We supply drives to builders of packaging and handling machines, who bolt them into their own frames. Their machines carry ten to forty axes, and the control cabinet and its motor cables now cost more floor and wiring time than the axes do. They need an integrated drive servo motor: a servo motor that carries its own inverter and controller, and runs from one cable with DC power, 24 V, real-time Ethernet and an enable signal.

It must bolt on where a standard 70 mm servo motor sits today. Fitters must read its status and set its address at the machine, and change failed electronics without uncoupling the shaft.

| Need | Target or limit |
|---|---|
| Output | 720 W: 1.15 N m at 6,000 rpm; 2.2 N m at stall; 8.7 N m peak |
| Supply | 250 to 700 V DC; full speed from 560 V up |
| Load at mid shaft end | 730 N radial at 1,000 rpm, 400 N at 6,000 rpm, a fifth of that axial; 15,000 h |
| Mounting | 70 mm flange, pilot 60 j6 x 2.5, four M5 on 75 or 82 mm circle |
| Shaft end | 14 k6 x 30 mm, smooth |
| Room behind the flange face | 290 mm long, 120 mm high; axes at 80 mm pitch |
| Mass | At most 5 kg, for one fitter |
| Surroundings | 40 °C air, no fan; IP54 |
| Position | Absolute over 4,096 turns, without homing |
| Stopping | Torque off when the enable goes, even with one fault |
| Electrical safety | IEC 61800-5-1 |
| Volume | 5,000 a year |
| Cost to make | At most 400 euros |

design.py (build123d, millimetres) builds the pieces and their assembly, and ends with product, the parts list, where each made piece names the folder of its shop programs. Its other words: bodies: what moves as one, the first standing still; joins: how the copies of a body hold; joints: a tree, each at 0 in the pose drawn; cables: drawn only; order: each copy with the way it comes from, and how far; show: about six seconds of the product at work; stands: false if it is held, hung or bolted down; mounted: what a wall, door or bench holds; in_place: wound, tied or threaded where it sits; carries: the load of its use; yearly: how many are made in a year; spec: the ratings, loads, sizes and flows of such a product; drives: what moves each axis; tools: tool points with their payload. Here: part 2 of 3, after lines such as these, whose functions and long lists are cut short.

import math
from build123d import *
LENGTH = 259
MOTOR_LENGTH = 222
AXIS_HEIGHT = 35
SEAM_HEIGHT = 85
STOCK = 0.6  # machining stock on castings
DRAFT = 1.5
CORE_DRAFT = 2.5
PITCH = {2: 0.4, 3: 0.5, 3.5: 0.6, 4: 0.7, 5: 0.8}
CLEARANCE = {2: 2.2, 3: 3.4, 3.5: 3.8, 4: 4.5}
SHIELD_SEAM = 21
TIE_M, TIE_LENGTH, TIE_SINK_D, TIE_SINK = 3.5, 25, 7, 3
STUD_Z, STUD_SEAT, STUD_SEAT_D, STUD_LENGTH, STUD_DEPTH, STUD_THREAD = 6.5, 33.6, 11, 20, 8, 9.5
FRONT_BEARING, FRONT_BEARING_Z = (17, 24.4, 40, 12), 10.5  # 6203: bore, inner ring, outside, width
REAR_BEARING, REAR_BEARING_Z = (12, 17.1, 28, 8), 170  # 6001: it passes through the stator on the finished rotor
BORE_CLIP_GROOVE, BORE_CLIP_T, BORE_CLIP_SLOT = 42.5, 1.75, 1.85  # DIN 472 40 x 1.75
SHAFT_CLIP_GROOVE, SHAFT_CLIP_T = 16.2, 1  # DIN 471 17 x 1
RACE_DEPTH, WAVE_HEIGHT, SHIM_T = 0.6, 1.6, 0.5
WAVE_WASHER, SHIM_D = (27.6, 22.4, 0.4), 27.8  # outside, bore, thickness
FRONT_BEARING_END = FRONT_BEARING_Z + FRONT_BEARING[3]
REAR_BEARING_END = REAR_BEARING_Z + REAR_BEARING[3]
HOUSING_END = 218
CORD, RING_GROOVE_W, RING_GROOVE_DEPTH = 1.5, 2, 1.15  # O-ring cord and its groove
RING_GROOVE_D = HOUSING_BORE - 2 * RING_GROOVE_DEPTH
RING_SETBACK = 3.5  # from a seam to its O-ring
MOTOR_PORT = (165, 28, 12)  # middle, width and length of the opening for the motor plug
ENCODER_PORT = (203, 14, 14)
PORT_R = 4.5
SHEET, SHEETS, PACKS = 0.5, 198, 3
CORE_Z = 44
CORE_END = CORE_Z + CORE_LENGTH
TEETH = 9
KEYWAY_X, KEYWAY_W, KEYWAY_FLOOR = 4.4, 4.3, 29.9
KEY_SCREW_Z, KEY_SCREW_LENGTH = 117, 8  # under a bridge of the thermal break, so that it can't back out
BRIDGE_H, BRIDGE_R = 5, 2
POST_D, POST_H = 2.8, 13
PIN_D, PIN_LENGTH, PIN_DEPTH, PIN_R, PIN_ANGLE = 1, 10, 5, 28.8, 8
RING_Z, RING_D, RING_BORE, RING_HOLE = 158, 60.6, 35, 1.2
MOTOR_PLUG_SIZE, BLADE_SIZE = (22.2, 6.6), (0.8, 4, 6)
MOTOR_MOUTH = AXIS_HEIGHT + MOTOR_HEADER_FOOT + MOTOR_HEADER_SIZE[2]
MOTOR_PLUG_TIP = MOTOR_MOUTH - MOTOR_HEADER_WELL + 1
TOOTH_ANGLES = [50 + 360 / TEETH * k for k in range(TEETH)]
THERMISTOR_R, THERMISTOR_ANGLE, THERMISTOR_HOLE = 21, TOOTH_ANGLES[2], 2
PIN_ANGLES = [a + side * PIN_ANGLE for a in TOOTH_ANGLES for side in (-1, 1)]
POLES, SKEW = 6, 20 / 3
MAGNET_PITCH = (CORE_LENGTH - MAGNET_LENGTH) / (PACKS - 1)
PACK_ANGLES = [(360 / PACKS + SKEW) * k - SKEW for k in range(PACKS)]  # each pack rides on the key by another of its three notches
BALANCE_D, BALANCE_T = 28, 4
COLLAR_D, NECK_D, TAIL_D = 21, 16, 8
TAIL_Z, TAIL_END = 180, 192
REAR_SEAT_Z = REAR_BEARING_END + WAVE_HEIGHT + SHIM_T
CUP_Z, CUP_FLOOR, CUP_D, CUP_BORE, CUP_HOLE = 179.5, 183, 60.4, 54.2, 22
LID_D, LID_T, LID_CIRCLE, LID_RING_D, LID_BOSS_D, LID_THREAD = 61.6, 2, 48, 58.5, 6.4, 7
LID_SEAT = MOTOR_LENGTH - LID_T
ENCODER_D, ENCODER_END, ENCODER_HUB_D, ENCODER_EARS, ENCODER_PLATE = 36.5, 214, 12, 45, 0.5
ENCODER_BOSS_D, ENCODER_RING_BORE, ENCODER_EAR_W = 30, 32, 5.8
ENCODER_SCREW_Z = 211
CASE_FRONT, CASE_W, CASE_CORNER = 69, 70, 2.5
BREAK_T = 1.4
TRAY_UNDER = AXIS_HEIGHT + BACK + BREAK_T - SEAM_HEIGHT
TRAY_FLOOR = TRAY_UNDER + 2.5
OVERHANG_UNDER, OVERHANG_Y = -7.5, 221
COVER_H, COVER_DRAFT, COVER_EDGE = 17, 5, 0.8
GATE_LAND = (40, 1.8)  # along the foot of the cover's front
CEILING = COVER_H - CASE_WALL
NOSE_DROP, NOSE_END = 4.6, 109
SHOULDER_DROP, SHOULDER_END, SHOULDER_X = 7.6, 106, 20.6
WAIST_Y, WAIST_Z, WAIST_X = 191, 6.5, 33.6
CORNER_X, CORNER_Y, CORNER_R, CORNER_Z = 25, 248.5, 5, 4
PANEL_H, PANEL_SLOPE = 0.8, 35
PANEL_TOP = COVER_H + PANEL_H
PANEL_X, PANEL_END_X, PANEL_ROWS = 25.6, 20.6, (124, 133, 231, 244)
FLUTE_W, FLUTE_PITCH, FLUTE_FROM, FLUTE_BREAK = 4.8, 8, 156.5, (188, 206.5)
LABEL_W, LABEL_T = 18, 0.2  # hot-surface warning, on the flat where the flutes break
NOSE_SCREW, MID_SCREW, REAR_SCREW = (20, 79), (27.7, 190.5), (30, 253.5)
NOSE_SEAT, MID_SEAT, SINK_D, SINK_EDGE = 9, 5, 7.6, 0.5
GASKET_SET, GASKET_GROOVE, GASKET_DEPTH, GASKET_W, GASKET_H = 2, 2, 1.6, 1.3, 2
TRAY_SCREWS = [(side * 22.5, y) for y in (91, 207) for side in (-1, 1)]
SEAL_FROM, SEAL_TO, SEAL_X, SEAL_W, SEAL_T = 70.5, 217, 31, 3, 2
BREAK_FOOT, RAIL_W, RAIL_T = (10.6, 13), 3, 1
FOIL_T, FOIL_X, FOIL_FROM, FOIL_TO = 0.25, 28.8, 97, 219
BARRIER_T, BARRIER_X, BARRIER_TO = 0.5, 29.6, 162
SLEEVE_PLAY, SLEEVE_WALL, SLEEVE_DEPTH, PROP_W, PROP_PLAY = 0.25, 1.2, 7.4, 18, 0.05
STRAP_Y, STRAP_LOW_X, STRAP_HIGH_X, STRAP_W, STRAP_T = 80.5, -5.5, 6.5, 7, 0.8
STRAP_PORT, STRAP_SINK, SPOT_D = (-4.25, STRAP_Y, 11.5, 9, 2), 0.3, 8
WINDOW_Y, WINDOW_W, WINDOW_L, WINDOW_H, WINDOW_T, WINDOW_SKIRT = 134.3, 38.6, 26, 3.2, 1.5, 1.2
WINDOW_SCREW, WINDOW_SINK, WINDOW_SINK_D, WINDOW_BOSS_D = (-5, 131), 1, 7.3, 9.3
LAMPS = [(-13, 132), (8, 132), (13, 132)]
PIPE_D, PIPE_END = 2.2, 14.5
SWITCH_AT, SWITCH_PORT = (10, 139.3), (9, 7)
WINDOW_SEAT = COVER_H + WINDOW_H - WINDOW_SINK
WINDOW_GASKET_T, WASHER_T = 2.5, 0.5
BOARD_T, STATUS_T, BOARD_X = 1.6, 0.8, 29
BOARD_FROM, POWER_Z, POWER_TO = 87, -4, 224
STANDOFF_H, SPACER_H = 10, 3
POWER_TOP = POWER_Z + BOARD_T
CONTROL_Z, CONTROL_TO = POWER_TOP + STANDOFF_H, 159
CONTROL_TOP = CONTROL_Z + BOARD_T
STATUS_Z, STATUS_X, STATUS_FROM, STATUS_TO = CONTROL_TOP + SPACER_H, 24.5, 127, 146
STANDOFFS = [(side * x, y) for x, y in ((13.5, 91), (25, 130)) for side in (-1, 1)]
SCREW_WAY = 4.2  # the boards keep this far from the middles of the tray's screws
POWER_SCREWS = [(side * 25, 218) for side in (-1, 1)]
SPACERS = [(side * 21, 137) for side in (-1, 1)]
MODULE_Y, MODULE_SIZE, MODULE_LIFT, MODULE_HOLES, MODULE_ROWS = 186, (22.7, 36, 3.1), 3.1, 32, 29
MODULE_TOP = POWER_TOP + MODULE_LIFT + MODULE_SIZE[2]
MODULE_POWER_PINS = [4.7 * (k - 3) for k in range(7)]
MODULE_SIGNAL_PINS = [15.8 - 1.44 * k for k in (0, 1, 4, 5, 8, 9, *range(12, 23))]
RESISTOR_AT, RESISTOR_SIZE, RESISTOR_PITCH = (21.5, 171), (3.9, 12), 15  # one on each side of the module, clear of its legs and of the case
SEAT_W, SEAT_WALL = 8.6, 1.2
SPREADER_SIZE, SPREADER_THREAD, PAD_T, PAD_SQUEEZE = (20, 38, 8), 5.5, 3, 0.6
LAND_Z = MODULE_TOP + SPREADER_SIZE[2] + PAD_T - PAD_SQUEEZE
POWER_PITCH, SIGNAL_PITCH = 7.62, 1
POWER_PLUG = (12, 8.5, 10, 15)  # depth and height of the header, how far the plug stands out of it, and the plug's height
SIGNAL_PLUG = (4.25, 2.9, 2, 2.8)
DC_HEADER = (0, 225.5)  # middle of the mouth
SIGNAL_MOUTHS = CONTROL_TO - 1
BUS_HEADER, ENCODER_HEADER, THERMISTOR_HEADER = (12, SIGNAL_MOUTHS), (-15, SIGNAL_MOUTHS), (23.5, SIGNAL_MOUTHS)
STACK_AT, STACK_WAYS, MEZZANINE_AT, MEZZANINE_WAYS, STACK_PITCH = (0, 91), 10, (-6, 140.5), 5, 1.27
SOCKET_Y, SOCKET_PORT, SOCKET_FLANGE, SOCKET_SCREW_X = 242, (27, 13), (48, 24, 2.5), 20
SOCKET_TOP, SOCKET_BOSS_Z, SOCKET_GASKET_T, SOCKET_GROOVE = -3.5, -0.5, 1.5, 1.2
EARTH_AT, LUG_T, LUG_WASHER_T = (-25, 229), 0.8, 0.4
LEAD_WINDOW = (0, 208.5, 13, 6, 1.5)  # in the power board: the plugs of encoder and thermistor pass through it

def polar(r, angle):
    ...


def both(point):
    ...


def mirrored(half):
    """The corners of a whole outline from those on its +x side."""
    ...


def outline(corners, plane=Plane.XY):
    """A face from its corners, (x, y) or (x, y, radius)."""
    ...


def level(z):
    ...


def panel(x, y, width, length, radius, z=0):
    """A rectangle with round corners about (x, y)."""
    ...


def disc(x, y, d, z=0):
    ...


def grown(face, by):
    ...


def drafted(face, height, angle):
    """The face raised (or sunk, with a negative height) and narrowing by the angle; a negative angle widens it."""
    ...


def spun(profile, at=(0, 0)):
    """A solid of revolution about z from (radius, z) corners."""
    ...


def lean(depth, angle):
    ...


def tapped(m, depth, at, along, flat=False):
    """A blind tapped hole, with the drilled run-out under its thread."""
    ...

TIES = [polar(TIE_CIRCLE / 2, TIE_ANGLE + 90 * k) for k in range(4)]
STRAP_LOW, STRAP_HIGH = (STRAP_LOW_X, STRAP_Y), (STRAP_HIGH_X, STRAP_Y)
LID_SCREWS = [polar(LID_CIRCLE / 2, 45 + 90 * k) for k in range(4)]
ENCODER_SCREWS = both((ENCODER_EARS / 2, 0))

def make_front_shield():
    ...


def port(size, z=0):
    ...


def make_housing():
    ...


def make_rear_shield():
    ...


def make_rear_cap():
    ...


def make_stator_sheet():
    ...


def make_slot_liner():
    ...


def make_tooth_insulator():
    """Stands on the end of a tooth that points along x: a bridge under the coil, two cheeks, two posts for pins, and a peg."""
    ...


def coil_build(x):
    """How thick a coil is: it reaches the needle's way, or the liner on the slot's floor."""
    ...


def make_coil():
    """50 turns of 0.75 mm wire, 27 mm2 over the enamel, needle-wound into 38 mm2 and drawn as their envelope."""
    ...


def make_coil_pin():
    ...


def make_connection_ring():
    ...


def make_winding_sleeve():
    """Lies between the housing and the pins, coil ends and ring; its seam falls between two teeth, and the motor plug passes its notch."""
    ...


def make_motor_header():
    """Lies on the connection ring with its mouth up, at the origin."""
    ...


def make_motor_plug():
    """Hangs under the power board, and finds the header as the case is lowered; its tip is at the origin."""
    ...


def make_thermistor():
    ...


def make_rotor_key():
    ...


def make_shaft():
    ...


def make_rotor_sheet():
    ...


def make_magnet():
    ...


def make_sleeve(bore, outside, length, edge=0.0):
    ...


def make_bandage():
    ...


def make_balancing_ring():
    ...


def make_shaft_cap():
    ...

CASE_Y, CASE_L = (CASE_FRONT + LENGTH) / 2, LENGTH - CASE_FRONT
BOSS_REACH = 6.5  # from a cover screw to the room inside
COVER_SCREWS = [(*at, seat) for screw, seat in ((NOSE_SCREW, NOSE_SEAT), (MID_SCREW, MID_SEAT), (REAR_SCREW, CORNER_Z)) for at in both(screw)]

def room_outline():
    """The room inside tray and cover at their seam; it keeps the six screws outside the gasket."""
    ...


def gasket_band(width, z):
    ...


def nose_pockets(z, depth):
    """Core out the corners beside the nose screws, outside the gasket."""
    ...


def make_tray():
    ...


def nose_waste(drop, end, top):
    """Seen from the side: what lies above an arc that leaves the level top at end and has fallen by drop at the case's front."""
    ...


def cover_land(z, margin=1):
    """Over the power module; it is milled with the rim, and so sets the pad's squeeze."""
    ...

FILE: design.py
def cover_room():
    with BuildPart() as room:
        add(drafted(Pos(0, 0, -STOCK) * room_outline(), CEILING + STOCK, CORE_DRAFT))
        extrude(nose_waste(SHOULDER_DROP, SHOULDER_END, CEILING), CASE_W, both=True, mode=Mode.SUBTRACT)
        fillet([e for e in room.edges() if e.bounding_box().min.Z > CEILING - SHOULDER_DROP and abs(e.center().Y - SHOULDER_END) > 0.1], 1)
        add([drafted(disc(x, y, 6, CEILING), 0.6, 15) for x, y in SPACERS])  # room for the status board's screws
        add(drafted(cover_land(LAND_Z - STOCK), CEILING - LAND_Z + STOCK, -15), mode=Mode.SUBTRACT)
    return room.part


def cover_skin():
    """The cover's outside, before its room and holes."""
    rows, wide, narrow = PANEL_ROWS, PANEL_X, PANEL_END_X
    with BuildPart() as raised:
        add(drafted(outline(mirrored([(WINDOW_W / 2 - 0.5, rows[0]), (wide, rows[1], 6), (wide, rows[2], 12), (narrow, rows[3], 2)]), level(COVER_H)), PANEL_H, PANEL_SLOPE))
        add(drafted(panel(0, WINDOW_Y, WINDOW_W + 0.6, WINDOW_L + 0.6, 1.9, COVER_H), PANEL_H, -10), mode=Mode.SUBTRACT)
        add([drafted(disc(x, y, 2 * SINK_D + 0.4, COVER_H), PANEL_H, -PANEL_SLOPE) for x, y in both(MID_SCREW)], mode=Mode.SUBTRACT)
        for k in range(-2, 3):
            for start, end in ([(FLUTE_FROM, CORNER_Y)] if abs(k) == 2 else [(FLUTE_FROM, FLUTE_BREAK[0]), (FLUTE_BREAK[1], CORNER_Y)]):
                add(drafted(panel(k * FLUTE_PITCH, (start + end) / 2, FLUTE_W, end - start, 0.6, COVER_H), PANEL_H, -PANEL_SLOPE), mode=Mode.SUBTRACT)
    with BuildPart() as sides:
        extrude(nose_waste(SHOULDER_DROP, SHOULDER_END, COVER_H), CASE_W)
        split(bisect_by=Plane((SHOULDER_X, 0, COVER_H - NOSE_DROP), z_dir=(1, 0, lean(1, 10))))
        mirror(about=Plane.YZ)
    with BuildPart() as reliefs:
        add(drafted(outline([(WAIST_X, WAIST_Y, 0.8), (45, WAIST_Y), (45, LENGTH + 5), (WAIST_X, LENGTH + 5)], level(WAIST_Z)), COVER_H, -DRAFT))
        add(drafted(outline([(CORNER_X, CORNER_Y, CORNER_R), (45, CORNER_Y), (45, LENGTH + 5), (CORNER_X, LENGTH + 5)], level(CORNER_Z)), COVER_H, -DRAFT))
        mirror(about=Plane.YZ)
    with BuildPart() as skin:
        add(drafted(panel(0, CASE_Y, CASE_W + 0.1, CASE_L + 0.1, CASE_CORNER, -STOCK), COVER_H + STOCK, COVER_DRAFT))
        extrude(nose_waste(NOSE_DROP, NOSE_END, COVER_H), CASE_W, both=True, mode=Mode.SUBTRACT)
        add(sides.part, mode=Mode.SUBTRACT)
        upper = [e for e in skin.edges() if e.bounding_box().min.Z > COVER_H - SHOULDER_DROP]
        fillet([e for e in upper if abs(e.center().X) > 30 or e.center().Y > LENGTH - 3 or (e.center().Y < CASE_FRONT + 2 and e.bounding_box().size.Z < 0.5)], COVER_EDGE)
        add(reliefs.part, mode=Mode.SUBTRACT)
        add([raised.part, drafted(disc(*WINDOW_SCREW, WINDOW_BOSS_D, COVER_H), PANEL_H, 10)])
        add(drafted(panel(0, CASE_FRONT + 0.9, GATE_LAND[0], 2, 0.5, -STOCK), GATE_LAND[1] + STOCK, DRAFT))
    return skin.part


def cover_casting():
    with BuildPart() as casting:
        add(cover_skin())
        add([cover_room(), *nose_pockets(-STOCK, NOSE_SEAT - STOCK)], mode=Mode.SUBTRACT)
        for x, y, seat in COVER_SCREWS:
            add(drafted(disc(x, y, CLEARANCE[4] - 0.1, -STOCK), seat + STOCK, -CORE_DRAFT), mode=Mode.SUBTRACT)
        add([drafted(disc(x, y, SINK_D, seat), PANEL_TOP - seat, -2) for x, y, seat in COVER_SCREWS[:4]], mode=Mode.SUBTRACT)
        fillet([e for e in casting.edges().filter_by_position(Axis.Z, COVER_H - 0.01, COVER_H + 0.01) if any(math.dist(tuple(e @ 0.5)[:2], at) < SINK_D / 2 + 0.5 for at in both(MID_SCREW))], SINK_EDGE)
        add(drafted(panel(*SWITCH_AT, *SWITCH_PORT, 1, CEILING), PANEL_TOP - CEILING, -3), mode=Mode.SUBTRACT)
    return casting.part


def make_cover():
    with BuildPart() as cover:
        add(cover_casting())
        split(bisect_by=Plane.XY)
        extrude(cover_land(LAND_Z, 2), -STOCK, mode=Mode.SUBTRACT)
        for at, d in [(WINDOW_SCREW, 3), *[(lamp, PIPE_D + 0.6) for lamp in LAMPS]]:
            extrude(disc(*at, d, CEILING), PANEL_TOP - CEILING, mode=Mode.SUBTRACT)
    return cover.part


def make_cover_gasket():
    with BuildPart() as gasket:  # stands 0.4 above its groove
        extrude(gasket_band(GASKET_W, 0), GASKET_H, (0, 0, 1))
    return gasket.part


def make_window():
    under, (x, y) = WINDOW_H - WINDOW_T, WINDOW_SCREW
    with BuildPart() as window:
        add(drafted(panel(0, WINDOW_Y, WINDOW_W, WINDOW_L, 1.6), WINDOW_H, 2))
        fillet(window.edges().group_by(Axis.Z)[-1], 0.6)
        add(drafted(panel(0, WINDOW_Y, WINDOW_W - 2 * WINDOW_SKIRT, WINDOW_L - 2 * WINDOW_SKIRT, 0.6), under, 2), mode=Mode.SUBTRACT)
        add(drafted(disc(0, WINDOW_Y - WINDOW_L / 2 + 0.3, 1.8), WINDOW_H - 0.8, 2))  # nib to lift it by
        add(drafted(disc(x, y, WINDOW_BOSS_D, under), PANEL_H - under, 2))
        add(drafted(disc(x, y, WINDOW_SINK_D, WINDOW_H), -WINDOW_SINK, 3), mode=Mode.SUBTRACT)
        add(drafted(disc(x, y, CLEARANCE[3], WINDOW_H - WINDOW_SINK), WINDOW_SINK - WINDOW_H, 1), mode=Mode.SUBTRACT)
        for at in LAMPS:  # light pipes, each with a lens on top
            add(drafted(disc(*at, PIPE_D, under), PIPE_END - COVER_H - under, 1))
            add(spun([(0, WINDOW_H), (1.7, WINDOW_H), (1.2, WINDOW_H + 0.5, 1), (0, WINDOW_H + 0.5)], at))
    return window.part


def make_warning_label():
    half, rise = LABEL_W / 2, LABEL_W * math.sqrt(3) / 4
    with BuildPart() as label:
        extrude(outline([(half, -rise, 1), (0, rise, 1), (-half, -rise, 1)]), LABEL_T)
    return label.part


def make_frame(size, thickness):
    """A flat gasket: (width, length, band)."""
    width, length, band = size
    with BuildPart() as frame:
        extrude(panel(0, 0, width, length, 1.5), thickness)
        extrude(panel(0, 0, width - 2 * band, length - 2 * band, 0.8), thickness, mode=Mode.SUBTRACT)
    return frame.part


WINDOW_GASKET = (WINDOW_W - 2 * WINDOW_SKIRT - 0.4, WINDOW_L - 2 * WINDOW_SKIRT - 0.4, 3)
TRAY_SEAL = (2 * SEAL_X, SEAL_TO - SEAL_FROM, SEAL_W)
SOCKET_GASKET = (SOCKET_PORT[0] + 6.4, SOCKET_PORT[1] + 6.4, 3)
SEAL_Y = (SEAL_FROM + SEAL_TO) / 2


def make_window_gasket():
    return make_frame(WINDOW_GASKET, WINDOW_GASKET_T)


def make_tray_seal():
    return make_frame(TRAY_SEAL, SEAL_T)


def make_socket_gasket():
    return make_frame(SOCKET_GASKET, SOCKET_GASKET_T)


def sleeve(size, top):
    """Lines a port, so that no lead touches metal: its walls, and the hole in them."""
    outside, inside = grown(port(size), -SLEEVE_PLAY), grown(port(size), -SLEEVE_PLAY - SLEEVE_WALL)
    return [drafted(outside, height, 0.6) for height in (top, -SLEEVE_DEPTH)], [drafted(inside, height, -0.6) for height in (top, -SLEEVE_DEPTH)]


def make_thermal_break():
    """Four feet hold the tray off the motor and limit the squeeze on the seal; the rails between them stay clear of the tray."""
    floor, board = BREAK_T + TRAY_FLOOR - TRAY_UNDER, BREAK_T + POWER_Z - TRAY_UNDER - PROP_PLAY
    width, length = (size - 2 * SEAL_W - 0.4 for size in TRAY_SEAL[:2])
    motor_wall = MOTOR_PORT[0] + MOTOR_PORT[2] / 2 - SLEEVE_PLAY - SLEEVE_WALL / 2
    with BuildPart() as frame:
        extrude(panel(0, SEAL_Y, width, length, 2), RAIL_T)
        extrude(panel(0, SEAL_Y, width - 2 * RAIL_W, length - 2 * RAIL_W, 1), RAIL_T, mode=Mode.SUBTRACT)
        extrude([panel(0, y, width - RAIL_W, 2 * RAIL_W, 0) for y in (KEY_SCREW_Z, SEAL_Y, MOTOR_PORT[0], ENCODER_PORT[0])], RAIL_T)
        extrude([panel(x, y, *BREAK_FOOT, 2) for x, y in TRAY_SCREWS], BREAK_T)
        extrude([disc(x, y, CLEARANCE[4]) for x, y in TRAY_SCREWS], BREAK_T, mode=Mode.SUBTRACT)
        for size, top in ((MOTOR_PORT, floor), (ENCODER_PORT, board)):
            walls, hole = sleeve(size, top)
            add(walls)
            add(hole, mode=Mode.SUBTRACT)
        # A wall of each sleeve props the power board under one end of the module; the leads leave their sleeve to the rear
        add(drafted(panel(0, motor_wall, PROP_W, SLEEVE_WALL - 0.2, 0.3, floor), board - floor, 0.6))
        add(drafted(panel(0, ENCODER_PORT[0] + 8, 20, 20, 0, floor + FOIL_T), board, -2), mode=Mode.SUBTRACT)
    return frame.part


def foil_side(x):
    """The edge of a foil, from its front to behind the notch for a standoff."""
    (at, y), room = STANDOFFS[-1], 3.9
    return [(x, FOIL_FROM, 1), (x, y - room, 1), (at - room, y - room, 3), (at - room, y + room, 3), (x, y + room, 1)]


NECK_X, NECK_FROM = TRAY_SCREWS[-1][0] - SCREW_WAY, MID_SCREW[1] - BOSS_REACH - 1
FOIL_CORNERS = mirrored([*foil_side(FOIL_X), (FOIL_X, NECK_FROM - 0.7, 1.5), (NECK_X, NECK_FROM - 0.7, 6), (NECK_X, FOIL_TO, 1)])
FOIL_PORTS = [(0, MOTOR_PORT[0] + 1, MOTOR_PLUG_SIZE[0] + 1.4, MOTOR_PORT[2] - 1.6, 1), (0, ENCODER_PORT[0], ENCODER_PORT[1], ENCODER_PORT[2], PORT_R)]
BARRIER_CORNERS = mirrored([*foil_side(BARRIER_X), (BARRIER_X, BARRIER_TO, 1)])


def make_insulating_foil():
    with BuildPart() as foil:  # covers the tray's floor under all that is live
        extrude(outline(FOIL_CORNERS), FOIL_T)
        extrude([panel(*size) for size in FOIL_PORTS], FOIL_T, mode=Mode.SUBTRACT)
    return foil.part


def make_barrier_foil():
    with BuildPart() as foil:  # under the control board, where it lies over fuses and capacitors
        extrude(outline(BARRIER_CORNERS), BARRIER_T)
    return foil.part


STRAP_RISE = POWER_Z - TRAY_UNDER + BREAK_T + STRAP_SINK


def make_earth_strap():
    """Bonds the motor's housing to the tray: a step that rises at x = 0."""
    t, low, high = STRAP_T, STRAP_LOW_X - STRAP_W / 2, STRAP_HIGH_X + STRAP_W / 2
    step = [(low, 0), (t / 2, 0, 2 * t), (t / 2, STRAP_RISE, t), (high, STRAP_RISE), (high, STRAP_RISE + t), (-t / 2, STRAP_RISE + t, 2 * t), (-t / 2, t, t), (low, t)]
    with BuildPart() as strap:
        extrude(outline(step, Plane.XZ), STRAP_W / 2, both=True)
        fillet([e for e in strap.edges().filter_by(Axis.Z) if abs(e.center().X) > t], 1)
        extrude([disc(x, 0, 3.2) for x in (STRAP_LOW_X, STRAP_HIGH_X)], STRAP_RISE + t, mode=Mode.SUBTRACT)
    return strap.part


# ---------------------------------------------------------------- boards and their fittings

# Both large boards leave the tray's screws open from above, so that the case goes on and comes off the motor whole
FRONT_WAY, REAR_WAY = (TRAY_SCREWS[k][1] + SCREW_WAY + 0.3 for k in (0, -1))
BOARD_NOSE = [(NECK_X, BOARD_FROM, 1), (NECK_X, FRONT_WAY, 3), (BOARD_X, FRONT_WAY, 1)]
POWER_CORNERS = mirrored([*BOARD_NOSE, (BOARD_X, NECK_FROM, 1), (NECK_X, NECK_FROM, 6), (NECK_X, REAR_WAY, 3), (BOARD_X, REAR_WAY, 1), (BOARD_X, POWER_TO, 1)])
CONTROL_CORNERS = mirrored([*BOARD_NOSE, (BOARD_X, CONTROL_TO, 2)])
STATUS_CORNERS = mirrored([(STATUS_X, STATUS_FROM, 2), (STATUS_X, STATUS_TO, 2)])


def make_board(corners, thickness, holes, d, windows=()):
    with BuildPart() as board:
        extrude(outline(corners), thickness)
        for face in (*[disc(x, y, d) for x, y in holes], *[panel(*size) for size in windows]):
            extrude(face, thickness, mode=Mode.SUBTRACT)
    return board.part


def make_power_board():
    return make_board(POWER_CORNERS, BOARD_T, STANDOFFS + POWER_SCREWS, 3.2, [LEAD_WINDOW])


def make_control_board():
    return make_board(CONTROL_CORNERS, BOARD_T, STANDOFFS, 3.2)


def make_status_board():
    return make_board(STATUS_CORNERS, STATUS_T, SPACERS, CLEARANCE[2])


def make_power_module():
    """A moulded DIP module with its cooling face up; the legs are drawn down to the board."""
    width, length, height = MODULE_SIZE
    with BuildPart() as module:
        extrude(panel(0, 0, width, length, 0.5, MODULE_LIFT), height)
        for y in (-MODULE_HOLES / 2, MODULE_HOLES / 2):
            extrude(disc(0, y, 3.2, MODULE_LIFT), height, mode=Mode.SUBTRACT)
        for side, places, wide in ((1, MODULE_POWER_PINS, 1.2), (-1, MODULE_SIGNAL_PINS, 0.5)):
            knee, top = MODULE_ROWS / 2, MODULE_LIFT + 1.2
            leg = [(width / 2, top), (knee + 0.25, top), (knee + 0.25, 0), (knee - 0.25, 0), (knee - 0.25, top - 0.5), (width / 2, top - 0.5)]
            extrude([outline([(side * x, z) for x, z in leg], Plane.XZ.offset(-y - wide / 2)) for y in places], wide)
    return module.part


def seat_pockets():
    """One in the middle, and one at each end for the head of a screw of the module."""
    width, rib = SEAT_W - 2 * SEAT_WALL, MODULE_HOLES / 2 - 3
    places = [(0, 2 * (rib - SEAT_WALL)), *[(side * (rib + 5), 10) for side in (-1, 1)]]
    return [drafted(panel(0, y, width, length, 1, MODULE_LIFT), SEAT_WALL - MODULE_LIFT, 1) for y, length in places]


def make_module_seat():
    """Sets the module's height while it is soldered, and carries the pad's force past its legs."""
    with BuildPart() as seat:
        add(drafted(panel(0, 0, SEAT_W, MODULE_SIZE[1], 0.5), MODULE_LIFT, 1))
        add(seat_pockets(), mode=Mode.SUBTRACT)
    return seat.part


def make_heat_spreader():
    with BuildPart() as spreader:
        Box(*SPREADER_SIZE, align=(Align.CENTER, Align.CENTER, Align.MIN))
        add([tapped(3, SPREADER_THREAD, (0, side * MODULE_HOLES / 2, 0), (0, 0, 1)) for side in (-1, 1)], mode=Mode.SUBTRACT)
    return spreader.part


def make_thermal_pad():
    with BuildPart() as pad:
        extrude(panel(0, 0, *SPREADER_SIZE[:2], 1), PAD_T)
    return pad.part


def make_discharge_resistor():
    """Lies along y, 1 mm off the board; the legs are drawn down to the board."""
    (d, length), reach = RESISTOR_SIZE, RESISTOR_PITCH / 2
    middle = 1 + d / 2
    legs = mirrored([(reach - 0.4, middle - 0.4), (reach - 0.4, 0), (reach + 0.4, 0), (reach + 0.4, middle + 0.4)])
    with BuildPart() as resistor:
        extrude(outline(legs, Plane.YZ), 0.4, both=True)
        with Locations((0, 0, middle)):
            Cylinder(d / 2, length, rotation=(90, 0, 0))
    return resistor.part


def plug_nose(ways, pitch, size):
    """The section of a plug's nose, with one corner cut off as its key."""
    wall = size[1] / 8
    half, top = (ways * pitch + 2 * (pitch < 2)) / 2 - wall, size[1] - wall
    return outline([(-half, wall), (half, wall), (half, top - 1.5 * wall), (half - 1.5 * wall, top), (-half, top)], Plane.XZ)


def plug_barb(size):
    """Seen from the side: a long ramp to go in, and a steep one that holds until the plug is pulled."""
    depth, top, rise = size[0], size[1] * 7 / 8, max(0.3, size[1] / 20)
    return [(-0.6 * depth, top), (-0.3 * depth, top), (-0.3 * depth - rise / 2, top + rise)]


def make_header(ways, pitch, size):
    """A side-entry header on z = 0, with its mouth at the origin, facing +y."""
    with BuildPart() as header:
        Box(ways * pitch + 2 * (pitch < 2), *size[:2], align=(Align.CENTER, Align.MAX, Align.MIN))
        extrude(plug_nose(ways, pitch, size), 0.7 * size[0], mode=Mode.SUBTRACT)
        (tip, top), (heel, _), _ = plug_barb(size)
        extrude(panel(0, (tip + heel) / 2, pitch + 0.2, heel - tip + 0.1, 0, top), size[1], mode=Mode.SUBTRACT)
    return header.part


def make_plug(ways, pitch, size):
    with BuildPart() as plug:
        with Locations((0, 0, 0.1)):
            Box(ways * pitch + 2 * (pitch < 2), *size[2:], align=(Align.CENTER, Align.MIN, Align.MIN))
        extrude(plug_nose(ways, pitch, size), 0.7 * size[0] - 0.1)
        extrude(outline(plug_barb(size), Plane.YZ), pitch / 2, both=True)
    return plug.part


def stack_tongue(ways, height):
    return panel(0, 0, ways * STACK_PITCH, 1.8, 0, height / 2)


def make_stack_header(ways, height):
    """The lower half of a two-row board connector for this distance between boards."""
    with BuildPart() as header:
        Box(ways * STACK_PITCH + 1.2, 3.4, height / 2, align=(Align.CENTER, Align.CENTER, Align.MIN))
        extrude(stack_tongue(ways, height), height / 3)
    return header.part


def make_stack_socket(ways, height):
    with BuildPart() as socket:
        extrude(panel(0, 0, ways * STACK_PITCH + 1.2, 3.4, 0, height / 2), height / 2)
        extrude(stack_tongue(ways, height), height / 3 + 0.1, mode=Mode.SUBTRACT)
    return socket.part


def make_address_switch():
    with BuildPart() as switch:
        Box(7, 5.4, 3.2, align=(Align.CENTER, Align.CENTER, Align.MIN))
        with Locations(*[(STACK_PITCH * (k - 1.5), 0.7 if k else -0.7, 3.2) for k in range(4)]):
            Box(0.7, 1.2, 1.2)
    return switch.part


def make_hybrid_socket():
    """Hangs from z = 0: flange with a bed for the gasket, keyed shroud with two pegs for the plug's latch, three power pins in finger-safe wells, and twelve signal pins."""
    width, length, thick = SOCKET_FLANGE
    with BuildPart() as socket:
        extrude(panel(0, 0, width, length, 4), -thick)
        extrude(panel(0, 0, SOCKET_GASKET[0] + 0.8, SOCKET_GASKET[1] + 0.8, 1.5), -SOCKET_GROOVE, mode=Mode.SUBTRACT)
        extrude(panel(0, 0, SOCKET_PORT[0] - 0.4, SOCKET_PORT[1] - 0.4, 3, -SOCKET_GROOVE), SOCKET_TOP - OVERHANG_UNDER + SOCKET_GROOVE)
        extrude(panel(0, 0, 31, 19, 3, -thick), -8)
        with Locations((0, 0, -thick - 5)):
            Cylinder(1.5, 33.8, rotation=(0, 90, 0))
        extrude(outline([(14, -8, 2), (14, 5), (11, 8), (-14, 8, 2), (-14, -8, 2)], level(-thick - 1)), -7, mode=Mode.SUBTRACT)
        extrude(panel(0, 3.5, 2 * POWER_PITCH + 7, 7, 2, -thick - 1), -7)
        extrude([disc(POWER_PITCH * k, 3.5, 5, -thick - 1) for k in (-1, 0, 1)], -7, mode=Mode.SUBTRACT)
        extrude([disc(POWER_PITCH * k, 3.5, 2, -thick - 1) for k in (-1, 0, 1)], -5)
        extrude([disc(3 * k - 7.5, y, 0.8, -thick - 1) for k in range(6) for y in (-2.5, -5.5)], -6)
        extrude([disc(x, y, CLEARANCE[3]) for x, y in both((SOCKET_SCREW_X, 0))], -thick, mode=Mode.SUBTRACT)
    return socket.part


def make_earth_lug():
    with BuildPart() as lug:
        extrude([disc(0, 0, 6), panel(0, 5, 3, 8, 0)], LUG_T)
        with Locations((0, 8.5, 1.7)):
            Cylinder(1.7, 5, rotation=(90, 0, 0))
        extrude(disc(0, 0, 3.2), LUG_T, mode=Mode.SUBTRACT)
    return lug.part


# ---------------------------------------------------------------- standard parts


def make_encoder_body():
    boss = ENCODER_BOSS_D / 2
    with BuildPart() as body:
        add(spun([(ENCODER_HUB_D / 2 + 0.05, 0), (boss, 0), (boss, 3), (ENCODER_D / 2, 3), (ENCODER_D / 2, ENCODER_END - CUP_FLOOR, 1), (ENCODER_HUB_D / 2 + 0.05, ENCODER_END - CUP_FLOOR)]))
        with BuildSketch():  # spring plate: a ring with two ears for the screws, and across them two tabs to the body
            Circle(ENCODER_D / 2)
            SlotCenterToCenter(ENCODER_EARS, ENCODER_EAR_W)
            Circle(ENCODER_RING_BORE / 2, mode=Mode.SUBTRACT)
            with PolarLocations(boss, 2, 90):
                Rectangle(4, ENCODER_EAR_W)
            with Locations(*ENCODER_SCREWS):
                Circle(1.6, mode=Mode.SUBTRACT)
        extrude(amount=ENCODER_PLATE)
    return body.part


def make_encoder_hub():
    floor, top = TAIL_END - CUP_FLOOR, ENCODER_SCREW_Z - CUP_FLOOR
    with BuildPart() as hub:
        add(spun([(TAIL_D / 2, 0), (ENCODER_HUB_D / 2, 0), (ENCODER_HUB_D / 2, top), (1.7, top), (1.7, floor), (TAIL_D / 2, floor)]))
    return hub.part


def ball_track(size, play=0.0):
    """The ring of room that a bearing's balls sweep."""
    bore, land, outside, width = size
    ball = 0.14 * (outside - bore)
    return Pos(0, 0, width / 2) * Solid.make_torus(land / 2 - RACE_DEPTH + ball, ball + play)


def make_inner_ring(size):
    bore, land, _, width = size
    with BuildPart() as ring:
        add(make_sleeve(bore, land, width, 0.5))
        add(ball_track(size, 0.03), mode=Mode.SUBTRACT)
    return ring.part


def make_outer_ring(size):
    """With the balls that run in it."""
    _, land, outside, width = size
    a, b, c = land / 2 + 0.05, outside / 2 - 0.16 * (outside - size[0]), outside / 2
    with BuildPart() as ring:
        add(spun([(a, 0.6), (b, 0.6), (b, 0), (c - 0.5, 0), (c, 0.5), (c, width - 0.5), (c - 0.5, width), (b, width), (b, width - 0.6), (a, width - 0.6)]))
        add(ball_track(size))
    return ring.part


def make_bearing_seal(size):
    bore, land, outside, _ = size
    return make_sleeve(land + 0.1, outside - 0.32 * (outside - bore), 0.4)


def make_bore_circlip():
    outer, band, lug, hole, gap = BORE_CLIP_GROOVE / 2, 3.9, 5.8, 2.5, 7
    reach, across = outer - lug + hole, gap / 2 + hole
    turn = math.asin(across / reach)
    with BuildPart() as ring:
        with BuildSketch() as flat:
            Circle(outer + band)
            with Locations((0, -0.2 * band)):
                Circle(outer - 0.8 * band, mode=Mode.SUBTRACT)
            with Locations(Rot(0, 0, math.degrees(turn))):
                with Locations((-gap / 4, -outer)):
                    Rectangle(2 * hole + gap / 2, 2 * lug)
            mirror(about=Plane.YZ)
            Circle(outer, mode=Mode.INTERSECT)
            Rectangle(gap, 2 * outer, align=(Align.CENTER, Align.MAX), mode=Mode.SUBTRACT)
            fillet(flat.vertices(), 0.2 * band)
            with Locations(*both((across, -reach * math.cos(turn)))):
                Circle(hole / 2, mode=Mode.SUBTRACT)
        extrude(amount=BORE_CLIP_T)
    return ring.part


def make_shaft_circlip():
    inner, band, lug, hole, wide, gap = SHAFT_CLIP_GROOVE / 2, 2.3, 3.8, 1.7, 3.4, 3.3
    across = (gap + wide) / 2
    with BuildPart() as ring:
        with BuildSketch() as flat:
            with Locations((0, 0.2 * band)):
                Circle(inner + 0.8 * band)
            with Locations(*both((across, -0.6 * inner))):
                Rectangle(wide, inner + lug, align=(Align.CENTER, Align.MAX))
            Circle(inner + lug, mode=Mode.INTERSECT)
            Circle(inner, mode=Mode.SUBTRACT)
            Rectangle(gap, inner + 2 * lug, align=(Align.CENTER, Align.MAX), mode=Mode.SUBTRACT)
            fillet(flat.vertices(), 0.15 * band)
            with Locations(*both((across, -math.sqrt((inner + lug - hole) ** 2 - across**2)))):
                Circle(hole / 2, mode=Mode.SUBTRACT)
        extrude(amount=SHAFT_CLIP_T)
    return ring.part


def make_wave_washer():
    outside, bore, thick = WAVE_WASHER
    wave = (WAVE_HEIGHT - thick) / 2
    rims = [Edge.make_spline([(*polar(d / 2, a), wave + polar(wave, 3 * a)[0]) for a in range(0, 360, 10)], periodic=True) for d in (bore, outside)]
    with BuildPart() as washer:
        extrude(Face.make_surface_from_curves(*rims), amount=thick, dir=(0, 0, 1))
    return washer.part


def make_o_ring(bore):
    with BuildPart() as ring:
        Torus((bore + CORD) / 2, CORD / 2)
    return ring.part

def make_screw(m, length, head):
    """Heads: socket (ISO 4762), button (ISO 7380), pan with a cross recess (ISO 7045), cheese with a hexalobular socket (ISO 14580)."""
    d, h, key = {
        ("socket", 3): (5.5, 3, 2.5), ("socket", 4): (7, 4, 3), ("button", 3): (5.7, 1.65, 2), ("button", 4): (7.6, 2.2, 2.5),
        ("pan", 2): (4, 1.6, 2), ("pan", 3): (5.6, 2.4, 3), ("cheese", 3.5): (6, 2.7, 3.35),
    }[head, m]
    crown = {
        "socket": [(d / 2, 0.9 * h), (d / 2 - 0.1 * h, h)],
        "button": [(d / 2, 0.15 * h), (0.38 * d, 0.7 * h, 0.4 * d), (0.22 * d, h)],
        "pan": [(d / 2, 0.85 * h, 0.22 * d), (0.2 * d, h)],
        "cheese": [(d / 2, h, 0.8)],
    }[head]
    with BuildPart() as screw:
        add(spun([(0, -length), (0.39 * m, -length), (m / 2, 0.12 * m - length), (m / 2, 0), (d / 2, 0), *crown, (0, h)]))
        with BuildSketch(level(h)):
            if head == "pan":
                Rectangle(key, key / 4)
                Rectangle(key / 4, key)
            elif head == "cheese":
                Circle(key / 2)
                with PolarLocations(0.54 * key, 6):
                    Circle(0.18 * key, mode=Mode.SUBTRACT)
            else:
                RegularPolygon(key / 2, 6, major_radius=False)
        extrude(amount=-0.55 * h, mode=Mode.SUBTRACT)
    return screw.part


def make_nut(height):
    with BuildPart() as nut:
        with BuildSketch():
            RegularPolygon(3.5, 6, major_radius=False)
        extrude(amount=height)
        add(spun([(2, 0), (3.5, 0), (4.2, 0.5), (4.2, height - 0.5), (3.5, height), (2, height)]), mode=Mode.INTERSECT)
    return nut.part


def make_set_screw(length):
    with BuildPart() as screw:
        add(spun([(0, 0), (2, 0), (2, 0.48 - length), (1.55, -length), (0, -length)]))
        with BuildSketch():
            RegularPolygon(1, 6, major_radius=False)
        extrude(amount=-0.39 * length, mode=Mode.SUBTRACT)
    return screw.part


def make_toothed_washer(bore, outside, thickness):
    with BuildPart() as washer:
        with BuildSketch():
            Circle(outside / 2)
            Circle(bore / 2, mode=Mode.SUBTRACT)
            with PolarLocations(outside / 2, 12):
                Rectangle(0.2 * outside, 0.07 * outside, mode=Mode.SUBTRACT)
        extrude(amount=thickness)
    return washer.part


def make_standoff():
    flats, thread, undercut = 5.5, 6, 0.75
    with BuildPart() as standoff:
        extrude(disc(0, 0, 1.18 * flats), STANDOFF_H)
        chamfer(standoff.edges().filter_by(GeomType.CIRCLE), 0.08 * flats)
        with BuildSketch():
            RegularPolygon(flats / 2, 6, major_radius=False, rotation=30)
        extrude(amount=STANDOFF_H, mode=Mode.INTERSECT)
        extrude(disc(0, 0, 3, STANDOFF_H), -thread, mode=Mode.SUBTRACT)
        extrude(disc(0, 0, 2.35), -undercut)
        extrude(disc(0, 0, 3, -undercut), undercut - thread)
        chamfer(standoff.edges().group_by(Axis.Z)[0], 0.3)
    return standoff.part


# ---------------------------------------------------------------- assembly

MOTOR = Location(Plane((0, 0, AXIS_HEIGHT), x_dir=(-1, 0, 0), z_dir=(0, 1, 0)))
OVER = Rot(180, 0, 0)
BREAK_Z = TRAY_UNDER - BREAK_T
LUG_Z = SOCKET_BOSS_Z + LUG_WASHER_T
STUD_TOP = AXIS_HEIGHT + STUD_SEAT
PLUGS = {  # place, board top, ways, pitch, size
    "DC": (DC_HEADER, POWER_TOP, 2, POWER_PITCH, POWER_PLUG),
    "Bus": (BUS_HEADER, CONTROL_TOP, 12, SIGNAL_PITCH, SIGNAL_PLUG),
    "Encoder": (ENCODER_HEADER, CONTROL_TOP, 8, SIGNAL_PITCH, SIGNAL_PLUG),
    "Thermistor": (THERMISTOR_HEADER, CONTROL_TOP, 2, SIGNAL_PITCH, SIGNAL_PLUG),
}
STRAP_SEATS = [(STRAP_LOW, BREAK_Z - STRAP_SINK), (STRAP_HIGH, POWER_Z)]
MAGNET_PLACES = [(CORE_Z + pack * MAGNET_PITCH, angle + 360 / POLES * k) for pack, angle in enumerate(PACK_ANGLES) for k in range(POLES)]
THERMISTOR_Z = CORE_END + BRIDGE_H + coil_build(THERMISTOR_R)


def on_axis(z, angle=0, at=(0, 0)):
    return MOTOR * Pos(*at, z) * Rot(0, 0, angle)


def in_case(at=(0, 0), z=0):
    return Pos(*at, SEAM_HEIGHT + z)


def connector(name, make):
    at, z, *size = PLUGS[name]
    return in_case(at, z) * make(*size)


if __name__ == "__main__":
    stator_sheet, rotor_sheet, magnet, balancing_ring = make_stator_sheet(), make_rotor_sheet(), make_magnet(), make_balancing_ring()
    liner, insulator, coil, pin = make_slot_liner(), make_tooth_insulator(), make_coil(), make_coil_pin()
    shield_ring, standoff, spacer = make_o_ring(RING_GROOVE_D), make_standoff(), make_sleeve(2, 4.35, SPACER_H)
    washer, sealing_washer = make_sleeve(4.3, 9, 0.8), make_sleeve(3.2, 7, WASHER_T)
    assembly = Compound(children=[
        MOTOR * make_housing(),  # Housing-1
        MOTOR * make_front_shield(),  # Front shield-1
        MOTOR * make_rear_shield(),  # Rear shield-1
        on_axis(LID_SEAT) * make_rear_cap(),  # Rear cap-1
        *[on_axis(z) * shield_ring for z in (SHIELD_SEAM + RING_SETBACK, HOUSING_END - RING_SETBACK)],  # Shield O-ring
        on_axis(LID_SEAT - RING_GROOVE_DEPTH / 2) * make_o_ring(LID_RING_D - CORD),  # Cap O-ring-1
        *[on_axis(TIE_SINK, at=at) * OVER * make_screw(TIE_M, TIE_LENGTH, "cheese") for at in TIES],  # Flange screw
        *[on_axis(MOTOR_LENGTH, at=at) * make_screw(3, 10, "button") for at in TIES],  # Rear shield screw
        *[on_axis(MOTOR_LENGTH, at=at) * sealing_washer for at in LID_SCREWS],  # Sealing washer
        *[on_axis(MOTOR_LENGTH + WASHER_T, at=at) * make_screw(3, 8, "button") for at in LID_SCREWS],  # Rear cap screw
        *[on_axis(CORE_Z + k * SHEET, TOOTH_ANGLES[1]) * stator_sheet for k in range(SHEETS)],  # Stator sheet
        Pos(-KEYWAY_X, KEY_SCREW_Z, AXIS_HEIGHT + KEYWAY_FLOOR + KEY_SCREW_LENGTH) * make_set_screw(KEY_SCREW_LENGTH),  # Stator screw-1
        *[on_axis(CORE_Z, a + 180 / TEETH) * liner for a in TOOTH_ANGLES],  # Slot liner
        *[on_axis(z, a) * turn * insulator for z, turn in ((CORE_END, Pos()), (CORE_Z, OVER)) for a in TOOTH_ANGLES],  # Tooth insulator
        *[on_axis(CORE_Z, a) * coil for a in TOOTH_ANGLES],  # Coil
        *[on_axis(CORE_END + POST_H - PIN_DEPTH, at=polar(PIN_R, a)) * pin for a in PIN_ANGLES],  # Coil pin
        on_axis(THERMISTOR_Z, THERMISTOR_ANGLE, polar(THERMISTOR_R, THERMISTOR_ANGLE)) * Rot(0, -180 / TEETH, 0) * make_thermistor(),  # Thermistor-1
        on_axis(RING_Z) * make_connection_ring(),  # Connection ring-1
        on_axis(CORE_END) * make_winding_sleeve(),  # Winding sleeve-1
        Pos(0, MOTOR_PORT[0], MOTOR_MOUTH) * make_motor_header(),  # Motor header-1
        MOTOR * make_shaft(),  # Shaft-1
        MOTOR * make_rotor_key(),  # Rotor key-1
        *[on_axis(CORE_Z + k * SHEET, PACK_ANGLES[k * PACKS // SHEETS]) * rotor_sheet for k in range(SHEETS)],  # Rotor sheet
        *[on_axis(z, angle) * magnet for z, angle in MAGNET_PLACES],  # Magnet
        on_axis(CORE_Z) * make_bandage(),  # Bandage-1
        *[on_axis(z) * balancing_ring for z in (CORE_Z - BALANCE_T, CORE_END)],  # Balancing ring
        on_axis(0) * Rot(0, 180, 0) * make_shaft_cap(),  # Shaft cap-1
        on_axis(FRONT_BEARING_Z) * make_inner_ring(FRONT_BEARING),  # Front bearing inner-1
        on_axis(FRONT_BEARING_Z) * make_outer_ring(FRONT_BEARING),  # Front bearing outer-1
        on_axis(FRONT_BEARING_Z + 0.2) * make_bearing_seal(FRONT_BEARING),  # Front bearing seal-1
        on_axis(REAR_BEARING_Z) * make_inner_ring(REAR_BEARING),  # Rear bearing inner-1
        on_axis(REAR_BEARING_Z) * make_outer_ring(REAR_BEARING),  # Rear bearing outer-1
        on_axis(FRONT_BEARING_END) * make_bore_circlip(),  # Bore circlip-1
        on_axis(FRONT_BEARING_Z - SHAFT_CLIP_T, 180) * make_shaft_circlip(),  # Shaft circlip-1
        on_axis(REAR_BEARING_END) * make_wave_washer(),  # Wave washer-1
        on_axis(REAR_SEAT_Z - SHIM_T) * make_sleeve(CUP_HOLE, SHIM_D, SHIM_T),  # Shim-1
        on_axis(CUP_FLOOR) * make_encoder_body(),  # Encoder body-1
        on_axis(CUP_FLOOR) * make_encoder_hub(),  # Encoder hub-1
        on_axis(ENCODER_SCREW_Z) * make_screw(3, 25, "socket"),  # Encoder hub screw-1
        *[on_axis(CUP_FLOOR + ENCODER_PLATE, at=at) * make_screw(3, 4, "socket") for at in ENCODER_SCREWS],  # Encoder screw
        Pos(0, STUD_Z, STUD_TOP + STUD_LENGTH - STUD_DEPTH) * make_set_screw(STUD_LENGTH),  # Earth stud-1
        Pos(0, STUD_Z, STUD_TOP) * make_toothed_washer(4.3, 10.2, 1),  # Toothed washer-1
        Pos(0, STUD_Z, STUD_TOP + 1) * make_nut(2.2),  # Stud lock nut-1
        *[Pos(0, STUD_Z, STUD_TOP + z) * washer for z in (3.2, 4)],  # Earth washer
        Pos(0, STUD_Z, STUD_TOP + 4.8) * Rot(0, 0, 20) * make_nut(3.2),  # Earth nut-1
        in_case(z=BREAK_Z) * make_thermal_break(),  # Thermal break-1
        in_case((0, SEAL_Y), BREAK_Z) * make_tray_seal(),  # Tray seal-1
        in_case() * make_tray(),  # Tray-1
        *[in_case(at, TRAY_FLOOR) * make_screw(4, 10, "button") for at in TRAY_SCREWS],  # Tray screw
        in_case(z=TRAY_FLOOR) * make_insulating_foil(),  # Insulating foil-1
        in_case((0, SOCKET_Y), OVERHANG_UNDER) * make_hybrid_socket(),  # Hybrid socket-1
        in_case((0, SOCKET_Y), OVERHANG_UNDER - SOCKET_GROOVE) * make_socket_gasket(),  # Socket gasket-1
        *[in_case(at, OVERHANG_UNDER - SOCKET_FLANGE[2]) * OVER * make_screw(3, 6, "button") for at in both((SOCKET_SCREW_X, SOCKET_Y))],  # Socket screw
        *[in_case(at, z) * make_toothed_washer(3.2, 6, LUG_WASHER_T) for at, z in ((EARTH_AT, SOCKET_BOSS_Z), *STRAP_SEATS)],  # Lug washer
        in_case(EARTH_AT, LUG_Z) * make_earth_lug(),  # Earth lug-1
        in_case(EARTH_AT, LUG_Z + LUG_T) * make_screw(3, 5, "button"),  # Earth screw-1
        in_case((0, STRAP_Y), BREAK_Z - STRAP_SINK + LUG_WASHER_T) * make_earth_strap(),  # Earth strap-1
        *[in_case(at, z + LUG_WASHER_T + STRAP_T) * make_screw(3, 5, "button") for at, z in STRAP_SEATS],  # Strap screw
        in_case(z=POWER_Z) * make_power_board(),  # Power board-1
        in_case((0, MODULE_Y), POWER_TOP) * make_power_module(),  # Power module-1
        in_case((0, MODULE_Y), POWER_TOP) * make_module_seat(),  # Module seat-1
        in_case((0, MODULE_Y), MODULE_TOP) * make_heat_spreader(),  # Heat spreader-1
        *[in_case((0, MODULE_Y + side * MODULE_HOLES / 2), POWER_TOP + MODULE_LIFT) * OVER * make_screw(3, 8, "button") for side in (-1, 1)],  # Module screw
        in_case((0, MODULE_Y), MODULE_TOP + SPREADER_SIZE[2]) * make_thermal_pad(),  # Thermal pad-1
        *[in_case(at, POWER_TOP) * make_discharge_resistor() for at in both(RESISTOR_AT)],  # Discharge resistor
        *[in_case(at, POWER_TOP) * standoff for at in STANDOFFS],  # Standoff
        *[in_case(at, z) * make_screw(3, 5, "button") for places, z in ((POWER_SCREWS, POWER_TOP), (STANDOFFS, CONTROL_TOP)) for at in places],  # Board screw
        in_case(z=CONTROL_Z) * make_control_board(),  # Control board-1
        in_case(z=CONTROL_Z - BARRIER_T) * make_barrier_foil(),  # Barrier foil-1
        in_case(STACK_AT, POWER_TOP) * make_stack_header(STACK_WAYS, STANDOFF_H),  # Stack header-1
        in_case(STACK_AT, POWER_TOP) * make_stack_socket(STACK_WAYS, STANDOFF_H),  # Stack socket-1
        in_case(z=STATUS_Z) * make_status_board(),  # Status board-1
        in_case(MEZZANINE_AT, CONTROL_TOP) * make_stack_header(MEZZANINE_WAYS, SPACER_H),  # Status header-1
        in_case(MEZZANINE_AT, CONTROL_TOP) * make_stack_socket(MEZZANINE_WAYS, SPACER_H),  # Status socket-1
        *[in_case(at, CONTROL_TOP) * spacer for at in SPACERS],  # Spacer
        *[in_case(at, STATUS_Z + STATUS_T) * make_screw(2, 3, "pan") for at in SPACERS],  # Status screw
        in_case(SWITCH_AT, STATUS_Z + STATUS_T) * make_address_switch(),  # Address switch-1
        Pos(0, MOTOR_PORT[0], MOTOR_PLUG_TIP) * make_motor_plug(),  # Motor plug-1
        connector("DC", make_header),  # DC header-1
        connector("DC", make_plug),  # DC plug-1
        connector("Bus", make_header),  # Bus header-1
        connector("Bus", make_plug),  # Bus plug-1
        connector("Encoder", make_header),  # Encoder header-1
        connector("Encoder", make_plug),  # Encoder plug-1
        connector("Thermistor", make_header),  # Thermistor header-1
        connector("Thermistor", make_plug),  # Thermistor plug-1
        in_case(z=-GASKET_DEPTH) * make_cover_gasket(),  # Cover gasket-1
        in_case() * make_cover(),  # Cover-1
        in_case((0, sum(FLUTE_BREAK) / 2), PANEL_TOP) * make_warning_label(),  # Warning label-1
        *[in_case(at, NOSE_SEAT) * make_screw(4, 16, "socket") for at in both(NOSE_SCREW)],  # Nose screw
        *[in_case(at, MID_SEAT) * make_screw(4, 12, "socket") for at in both(MID_SCREW)],  # Cover screw
        *[in_case(at, CORNER_Z) * make_screw(4, 10, "socket") for at in both(REAR_SCREW)],  # Corner screw
        in_case((0, WINDOW_Y), COVER_H) * make_window_gasket(),  # Window gasket-1
        in_case(z=COVER_H) * make_window(),  # Window-1
        in_case(WINDOW_SCREW, WINDOW_SEAT) * sealing_washer,  # Window washer-1
        in_case(WINDOW_SCREW, WINDOW_SEAT + WASHER_T) * make_screw(3, 5, "pan"),  # Window screw-1
    ])


def copies(name, count):
    return [f"{name}-{k + 1}" for k in range(count)]


def in_motor(point, z):
    return [-point[0], z, AXIS_HEIGHT + point[1]]


def made(material, finish, folder, **more):
    return {"folder": folder, "material": material, "finish": finish, **more}


def bought(name, material, finish, grams, **more):
    return {"bought": name, "material": material, "finish": finish, "grams": grams, **more}


def thread(m, start, end, male=False):
    return {"male": male, "d": m, "pitch": PITCH[m], "from": [0, 0, start], "to": [0, 0, end]}


def wire(d, finish, *through):
    return {"d": d, "finish": finish, "through": [["frame", list(at), list(way)] for at, way in through]}


def put(names, way, travel):
    return {"put": [names] if isinstance(names, str) else names, "from": way, "travel": travel}


FORE, AFT, UP, DOWN = [0, -1, 0], [0, 1, 0], [0, 0, 1], [0, 0, -1]
STATOR, ROTOR, MAGNETS = copies("Stator sheet", SHEETS), copies("Rotor sheet", SHEETS), copies("Magnet", POLES * PACKS)
LINERS, COILS, INSULATORS, PINS = copies("Slot liner", TEETH), copies("Coil", TEETH), copies("Tooth insulator", 2 * TEETH), copies("Coil pin", 2 * TEETH)
POWER_WIRE_Z = SEAM_HEIGHT + POWER_TOP + POWER_PLUG[3] / 3
SIGNAL_WIRE_Z = SEAM_HEIGHT + CONTROL_TOP + SIGNAL_PLUG[1] / 2
SIGNAL_WIRE_Y = SIGNAL_MOUTHS + SIGNAL_PLUG[2]
SOCKET_WIRE_Z = SEAM_HEIGHT + SOCKET_TOP
RING_BACK = RING_Z + BOARD_T
ENCODER = "absolute multiturn encoder 36 mm, 128 sine periods, 4096 turns, 8 V 0.5 W, blind hub 8, stator coupling for 0.5 mm of end float each way"
SEALED_BEARING = "deep groove ball bearing 6203-2RS/C3, 17 x 40 x 12, polyurea grease"
SHIELDED_BEARING = "deep groove ball bearing 6001-2Z/C3, 12 x 28 x 8, polyurea grease"
BLIND_MATE = "blind-mate board-to-board power {}, 3 ways, 7.62 mm, 1000 V 16 A, keyed, contacts floating 0.5 mm, 150 C"
POWER_WAY, SIGNAL_WAY = "7.62 mm, 1000 V 16 A, keyed", "1 mm, 50 V 1 A, keyed"

product = {
    "name": "Integrated servo drive, 70 mm flange, three stacks",
    "yearly": 5000,
    "pieces": {
        "Housing": made("aluminium 6063-T6", "#1d1e26 paint", "housing"),
        "Front shield": made("aluminium A380", "aluminium", "front_shield", threads=[
            {"male": False, "d": 4, "pitch": PITCH[4], "from": [0, STUD_SEAT, STUD_Z], "to": [0, STUD_SEAT - STUD_THREAD, STUD_Z]}]),
        "Rear shield": made("aluminium A380", "#1d1e26 paint", "rear_shield"),
        "Rear cap": made("aluminium 5052-H32", "#1d1e26 paint", "rear_cap"),
        "Stator sheet": made("electrical steel M400-50A", "dark steel", "stator_sheet"),
        "Slot liner": made("PET", "white plastic", "slot_liner"),  # polyester film faced with aramid paper, class F
        "Tooth insulator": made("PBT-GF30 V0", "black plastic", "tooth_insulator"),
        "Connection ring": made("FR4", "green", "connection_ring"),
        "Winding sleeve": made("PET", "white plastic", "winding_sleeve"),
        "Shaft": made("steel C45", "steel", "shaft"),
        "Rotor sheet": made("electrical steel M400-50A", "dark steel", "rotor_sheet"),
        "Balancing ring": made("aluminium 6061-T6", "aluminium", "balancing_ring"),
        "Shaft cap": made("LDPE", "#e6df3c plastic", "shaft_cap", flexible=True),  # for shipping: it comes off before the shaft is coupled
        "Thermal break": made("PBT-GF30 V0", "black plastic", "thermal_break"),
        "Tray seal": made("foam", "black rubber", "tray_seal"),  # closed-cell silicone sponge, which passes little heat
        "Tray": made("aluminium A380", "#26272d paint", "tray"),
        "Insulating foil": made("PET", "white plastic", "insulating_foil"),
        "Barrier foil": made("PET", "white plastic", "barrier_foil"),
        "Earth strap": made("brass C260", "tin", "earth_strap"),
        "Socket gasket": made("silicone", "black rubber", "socket_gasket"),
        "Power board": made("FR4", "green", "power_board"),
        "Control board": made("FR4", "green", "control_board"),
        "Status board": made("FR4", "green", "status_board"),
        "Module seat": made("PBT-GF30 V0", "black plastic", "module_seat"),
        "Heat spreader": made("aluminium 6063-T6", "aluminium", "heat_spreader"),  # screwed to the module over a film of thermal paste
        "Thermal pad": made("silicone", "#8fb4d0 rubber", "thermal_pad", hardness="Shore 00 30"),  # soft gap filler of 3 W/mK: about 100 N at its squeeze of a fifth
        "Cover gasket": made("silicone", "black rubber", "cover_gasket"),
        "Cover": made("aluminium A380", "#8a898c paint", "cover"),
        "Window gasket": made("foam", "#4f9a3c rubber", "window_gasket"),  # closed-cell silicone sponge, soft enough for one screw
        "Window": made("PC", "clear", "window"),
        "Coil": bought("enamelled copper winding wire 0.75 mm, grade 2, class F, 50 turns", "copper", "copper", 47),
        "Coil pin": bought("terminal pin 1 x 10, tinned", "phosphor bronze", "tin", 0.07),
        "Thermistor": bought("PTC thermistor 130 C, DIN 44081, reinforced insulation tested at 4 kV, with double-insulated twin lead", "glass", "blue plastic", 0.1),
        "Magnet": bought("neodymium arc magnet N42SH 29 x 24 x 32.5, 50 degrees", "neodymium", "nickel", 7),
        "Rotor key": bought("parallel key 3 x 3 x 90 with round ends, key steel DIN 6880", "steel C45", "steel", 6.3),
        "Bandage": bought("glass fibre banding tape with epoxy, 0.3 mm", "glass fibre", "#c9b98a plastic", 5),
        "Front bearing inner": bought(SEALED_BEARING, "bearing steel 100Cr6", "steel", 20),
        "Front bearing outer": bought(SEALED_BEARING, "bearing steel 100Cr6", "steel", 44),
        "Front bearing seal": bought(SEALED_BEARING, "rubber FKM", "#1f5a2c rubber", 1),
        "Rear bearing inner": bought(SHIELDED_BEARING, "bearing steel 100Cr6", "steel", 7),
        "Rear bearing outer": bought(SHIELDED_BEARING, "bearing steel 100Cr6", "steel", 15),
        "Bore circlip": bought("bore circlip DIN 472 40 x 1.75, groove 42.5 x 1.85", "spring steel", "blackened spring steel", 5, flexible=True),
        "Shaft circlip": bought("shaft circlip DIN 471 17 x 1, groove 16.2 x 1.1", "spring steel", "blackened spring steel", 0.83, flexible=True),
        "Wave washer": bought("wave spring washer for bearing 6001, 27.6 x 22.4 x 0.4, 50 N", "spring steel", "bright steel", 0.64, flexible=True),
        "Shim": bought("hardened shim washer for bearing 6001, 22 x 27.8 x 0.5", "spring steel", "bright steel", 0.9),
        "Shield O-ring": {"bought": f"ORING {RING_GROOVE_D:g}x{CORD}", "material": "rubber FKM"},  # sold as 60 x 1.5, drawn stretched onto its groove
        "Cap O-ring": {"bought": f"ORING {LID_RING_D - CORD:g}x{CORD}", "material": "rubber FKM"},
        "Encoder body": bought(ENCODER, "aluminium", "grey plastic", 50),
        "Encoder hub": bought(ENCODER, "stainless steel", "steel", 18),
        # All screws but the window's and those that carry earth come with a locking patch
        "Flange screw": bought("cheese head screw ISO 14580 M3.5 x 25, hexalobular, 8.8", "steel", "zinc steel", 2.2, threads=[thread(TIE_M, 0, -TIE_LENGTH, True)]),
        "Rear shield screw": {"bought": "ISO7380 M3x10"},
        "Rear cap screw": {"bought": "ISO7380 M3x8"},
        "Sealing washer": {"bought": "NYLON M3"},
        "Encoder hub screw": {"bought": "ISO4762 M3x25"},
        "Encoder screw": {"bought": "ISO4762 M3x4"},
        "Stator screw": {"bought": f"ISO4026 M4x{KEY_SCREW_LENGTH}"},
        "Earth stud": {"bought": f"ISO4026 M4x{STUD_LENGTH}", "finish": "zinc steel"},
        "Toothed washer": bought("toothed contact washer M4, 4.3 x 10.2 x 1", "spring steel", "zinc steel", 0.45),
        "Stud lock nut": {"bought": "ISO4035 M4", "finish": "zinc steel"},
        "Earth washer": {"bought": "ISO7089 M4", "finish": "zinc steel"},
        "Earth nut": {"bought": "ISO4032 M4", "finish": "zinc steel"},
        "Tray screw": {"bought": "ISO7380 M4x10", "finish": "stainless steel"},
        "Hybrid socket": bought("hybrid power inlet with leads, panel socket for DC bus and earth, 3 x 700 V 20 A in finger-safe wells, and 12 signal pins, keyed, for a latching plug", "PA6-GF30 V0", "black plastic", 19),
        "Socket screw": {"bought": "ISO7380 M3x6"},
        "Earth lug": bought("ring terminal M3, 1.5 mm2, bare", "copper", "tin", 0.6),
        "Lug washer": bought("serrated lock washer DIN 6798 A M3, 3.2 x 6 x 0.4", "spring steel", "zinc steel", 0.06),
        "Earth screw": {"bought": "ISO7380 M3x5"},
        "Strap screw": {"bought": "ISO7380 M3x5"},
        "Motor header": bought(BLIND_MATE.format("header"), "PPS-GF40", "black plastic", 3),
        "Motor plug": bought(BLIND_MATE.format("plug"), "PPS-GF40", "black plastic", 7),
        "Power module": bought("power module IM818-LCC, six IGBTs 1200 V 15 A with gate drivers and thermistor, 12 W", "epoxy", "black plastic", 7),
        "Module screw": {"bought": "ISO7380 M3x8"},
        "Discharge resistor": bought("metal film resistor 150 kohm 1%, 2 W, 500 V, 3.9 x 12, leaded", "epoxy", "#7a3b2e plastic", 0.5),
        "Standoff": bought("male-female hexagon standoff M3 x 10 + 6, 5.5 across flats, brass", "brass", "brass", 2.23, threads=[thread(3, -0.75, -6, True), thread(3, STANDOFF_H, STANDOFF_H - 6)]),
        "Board screw": {"bought": "ISO7380 M3x5"},
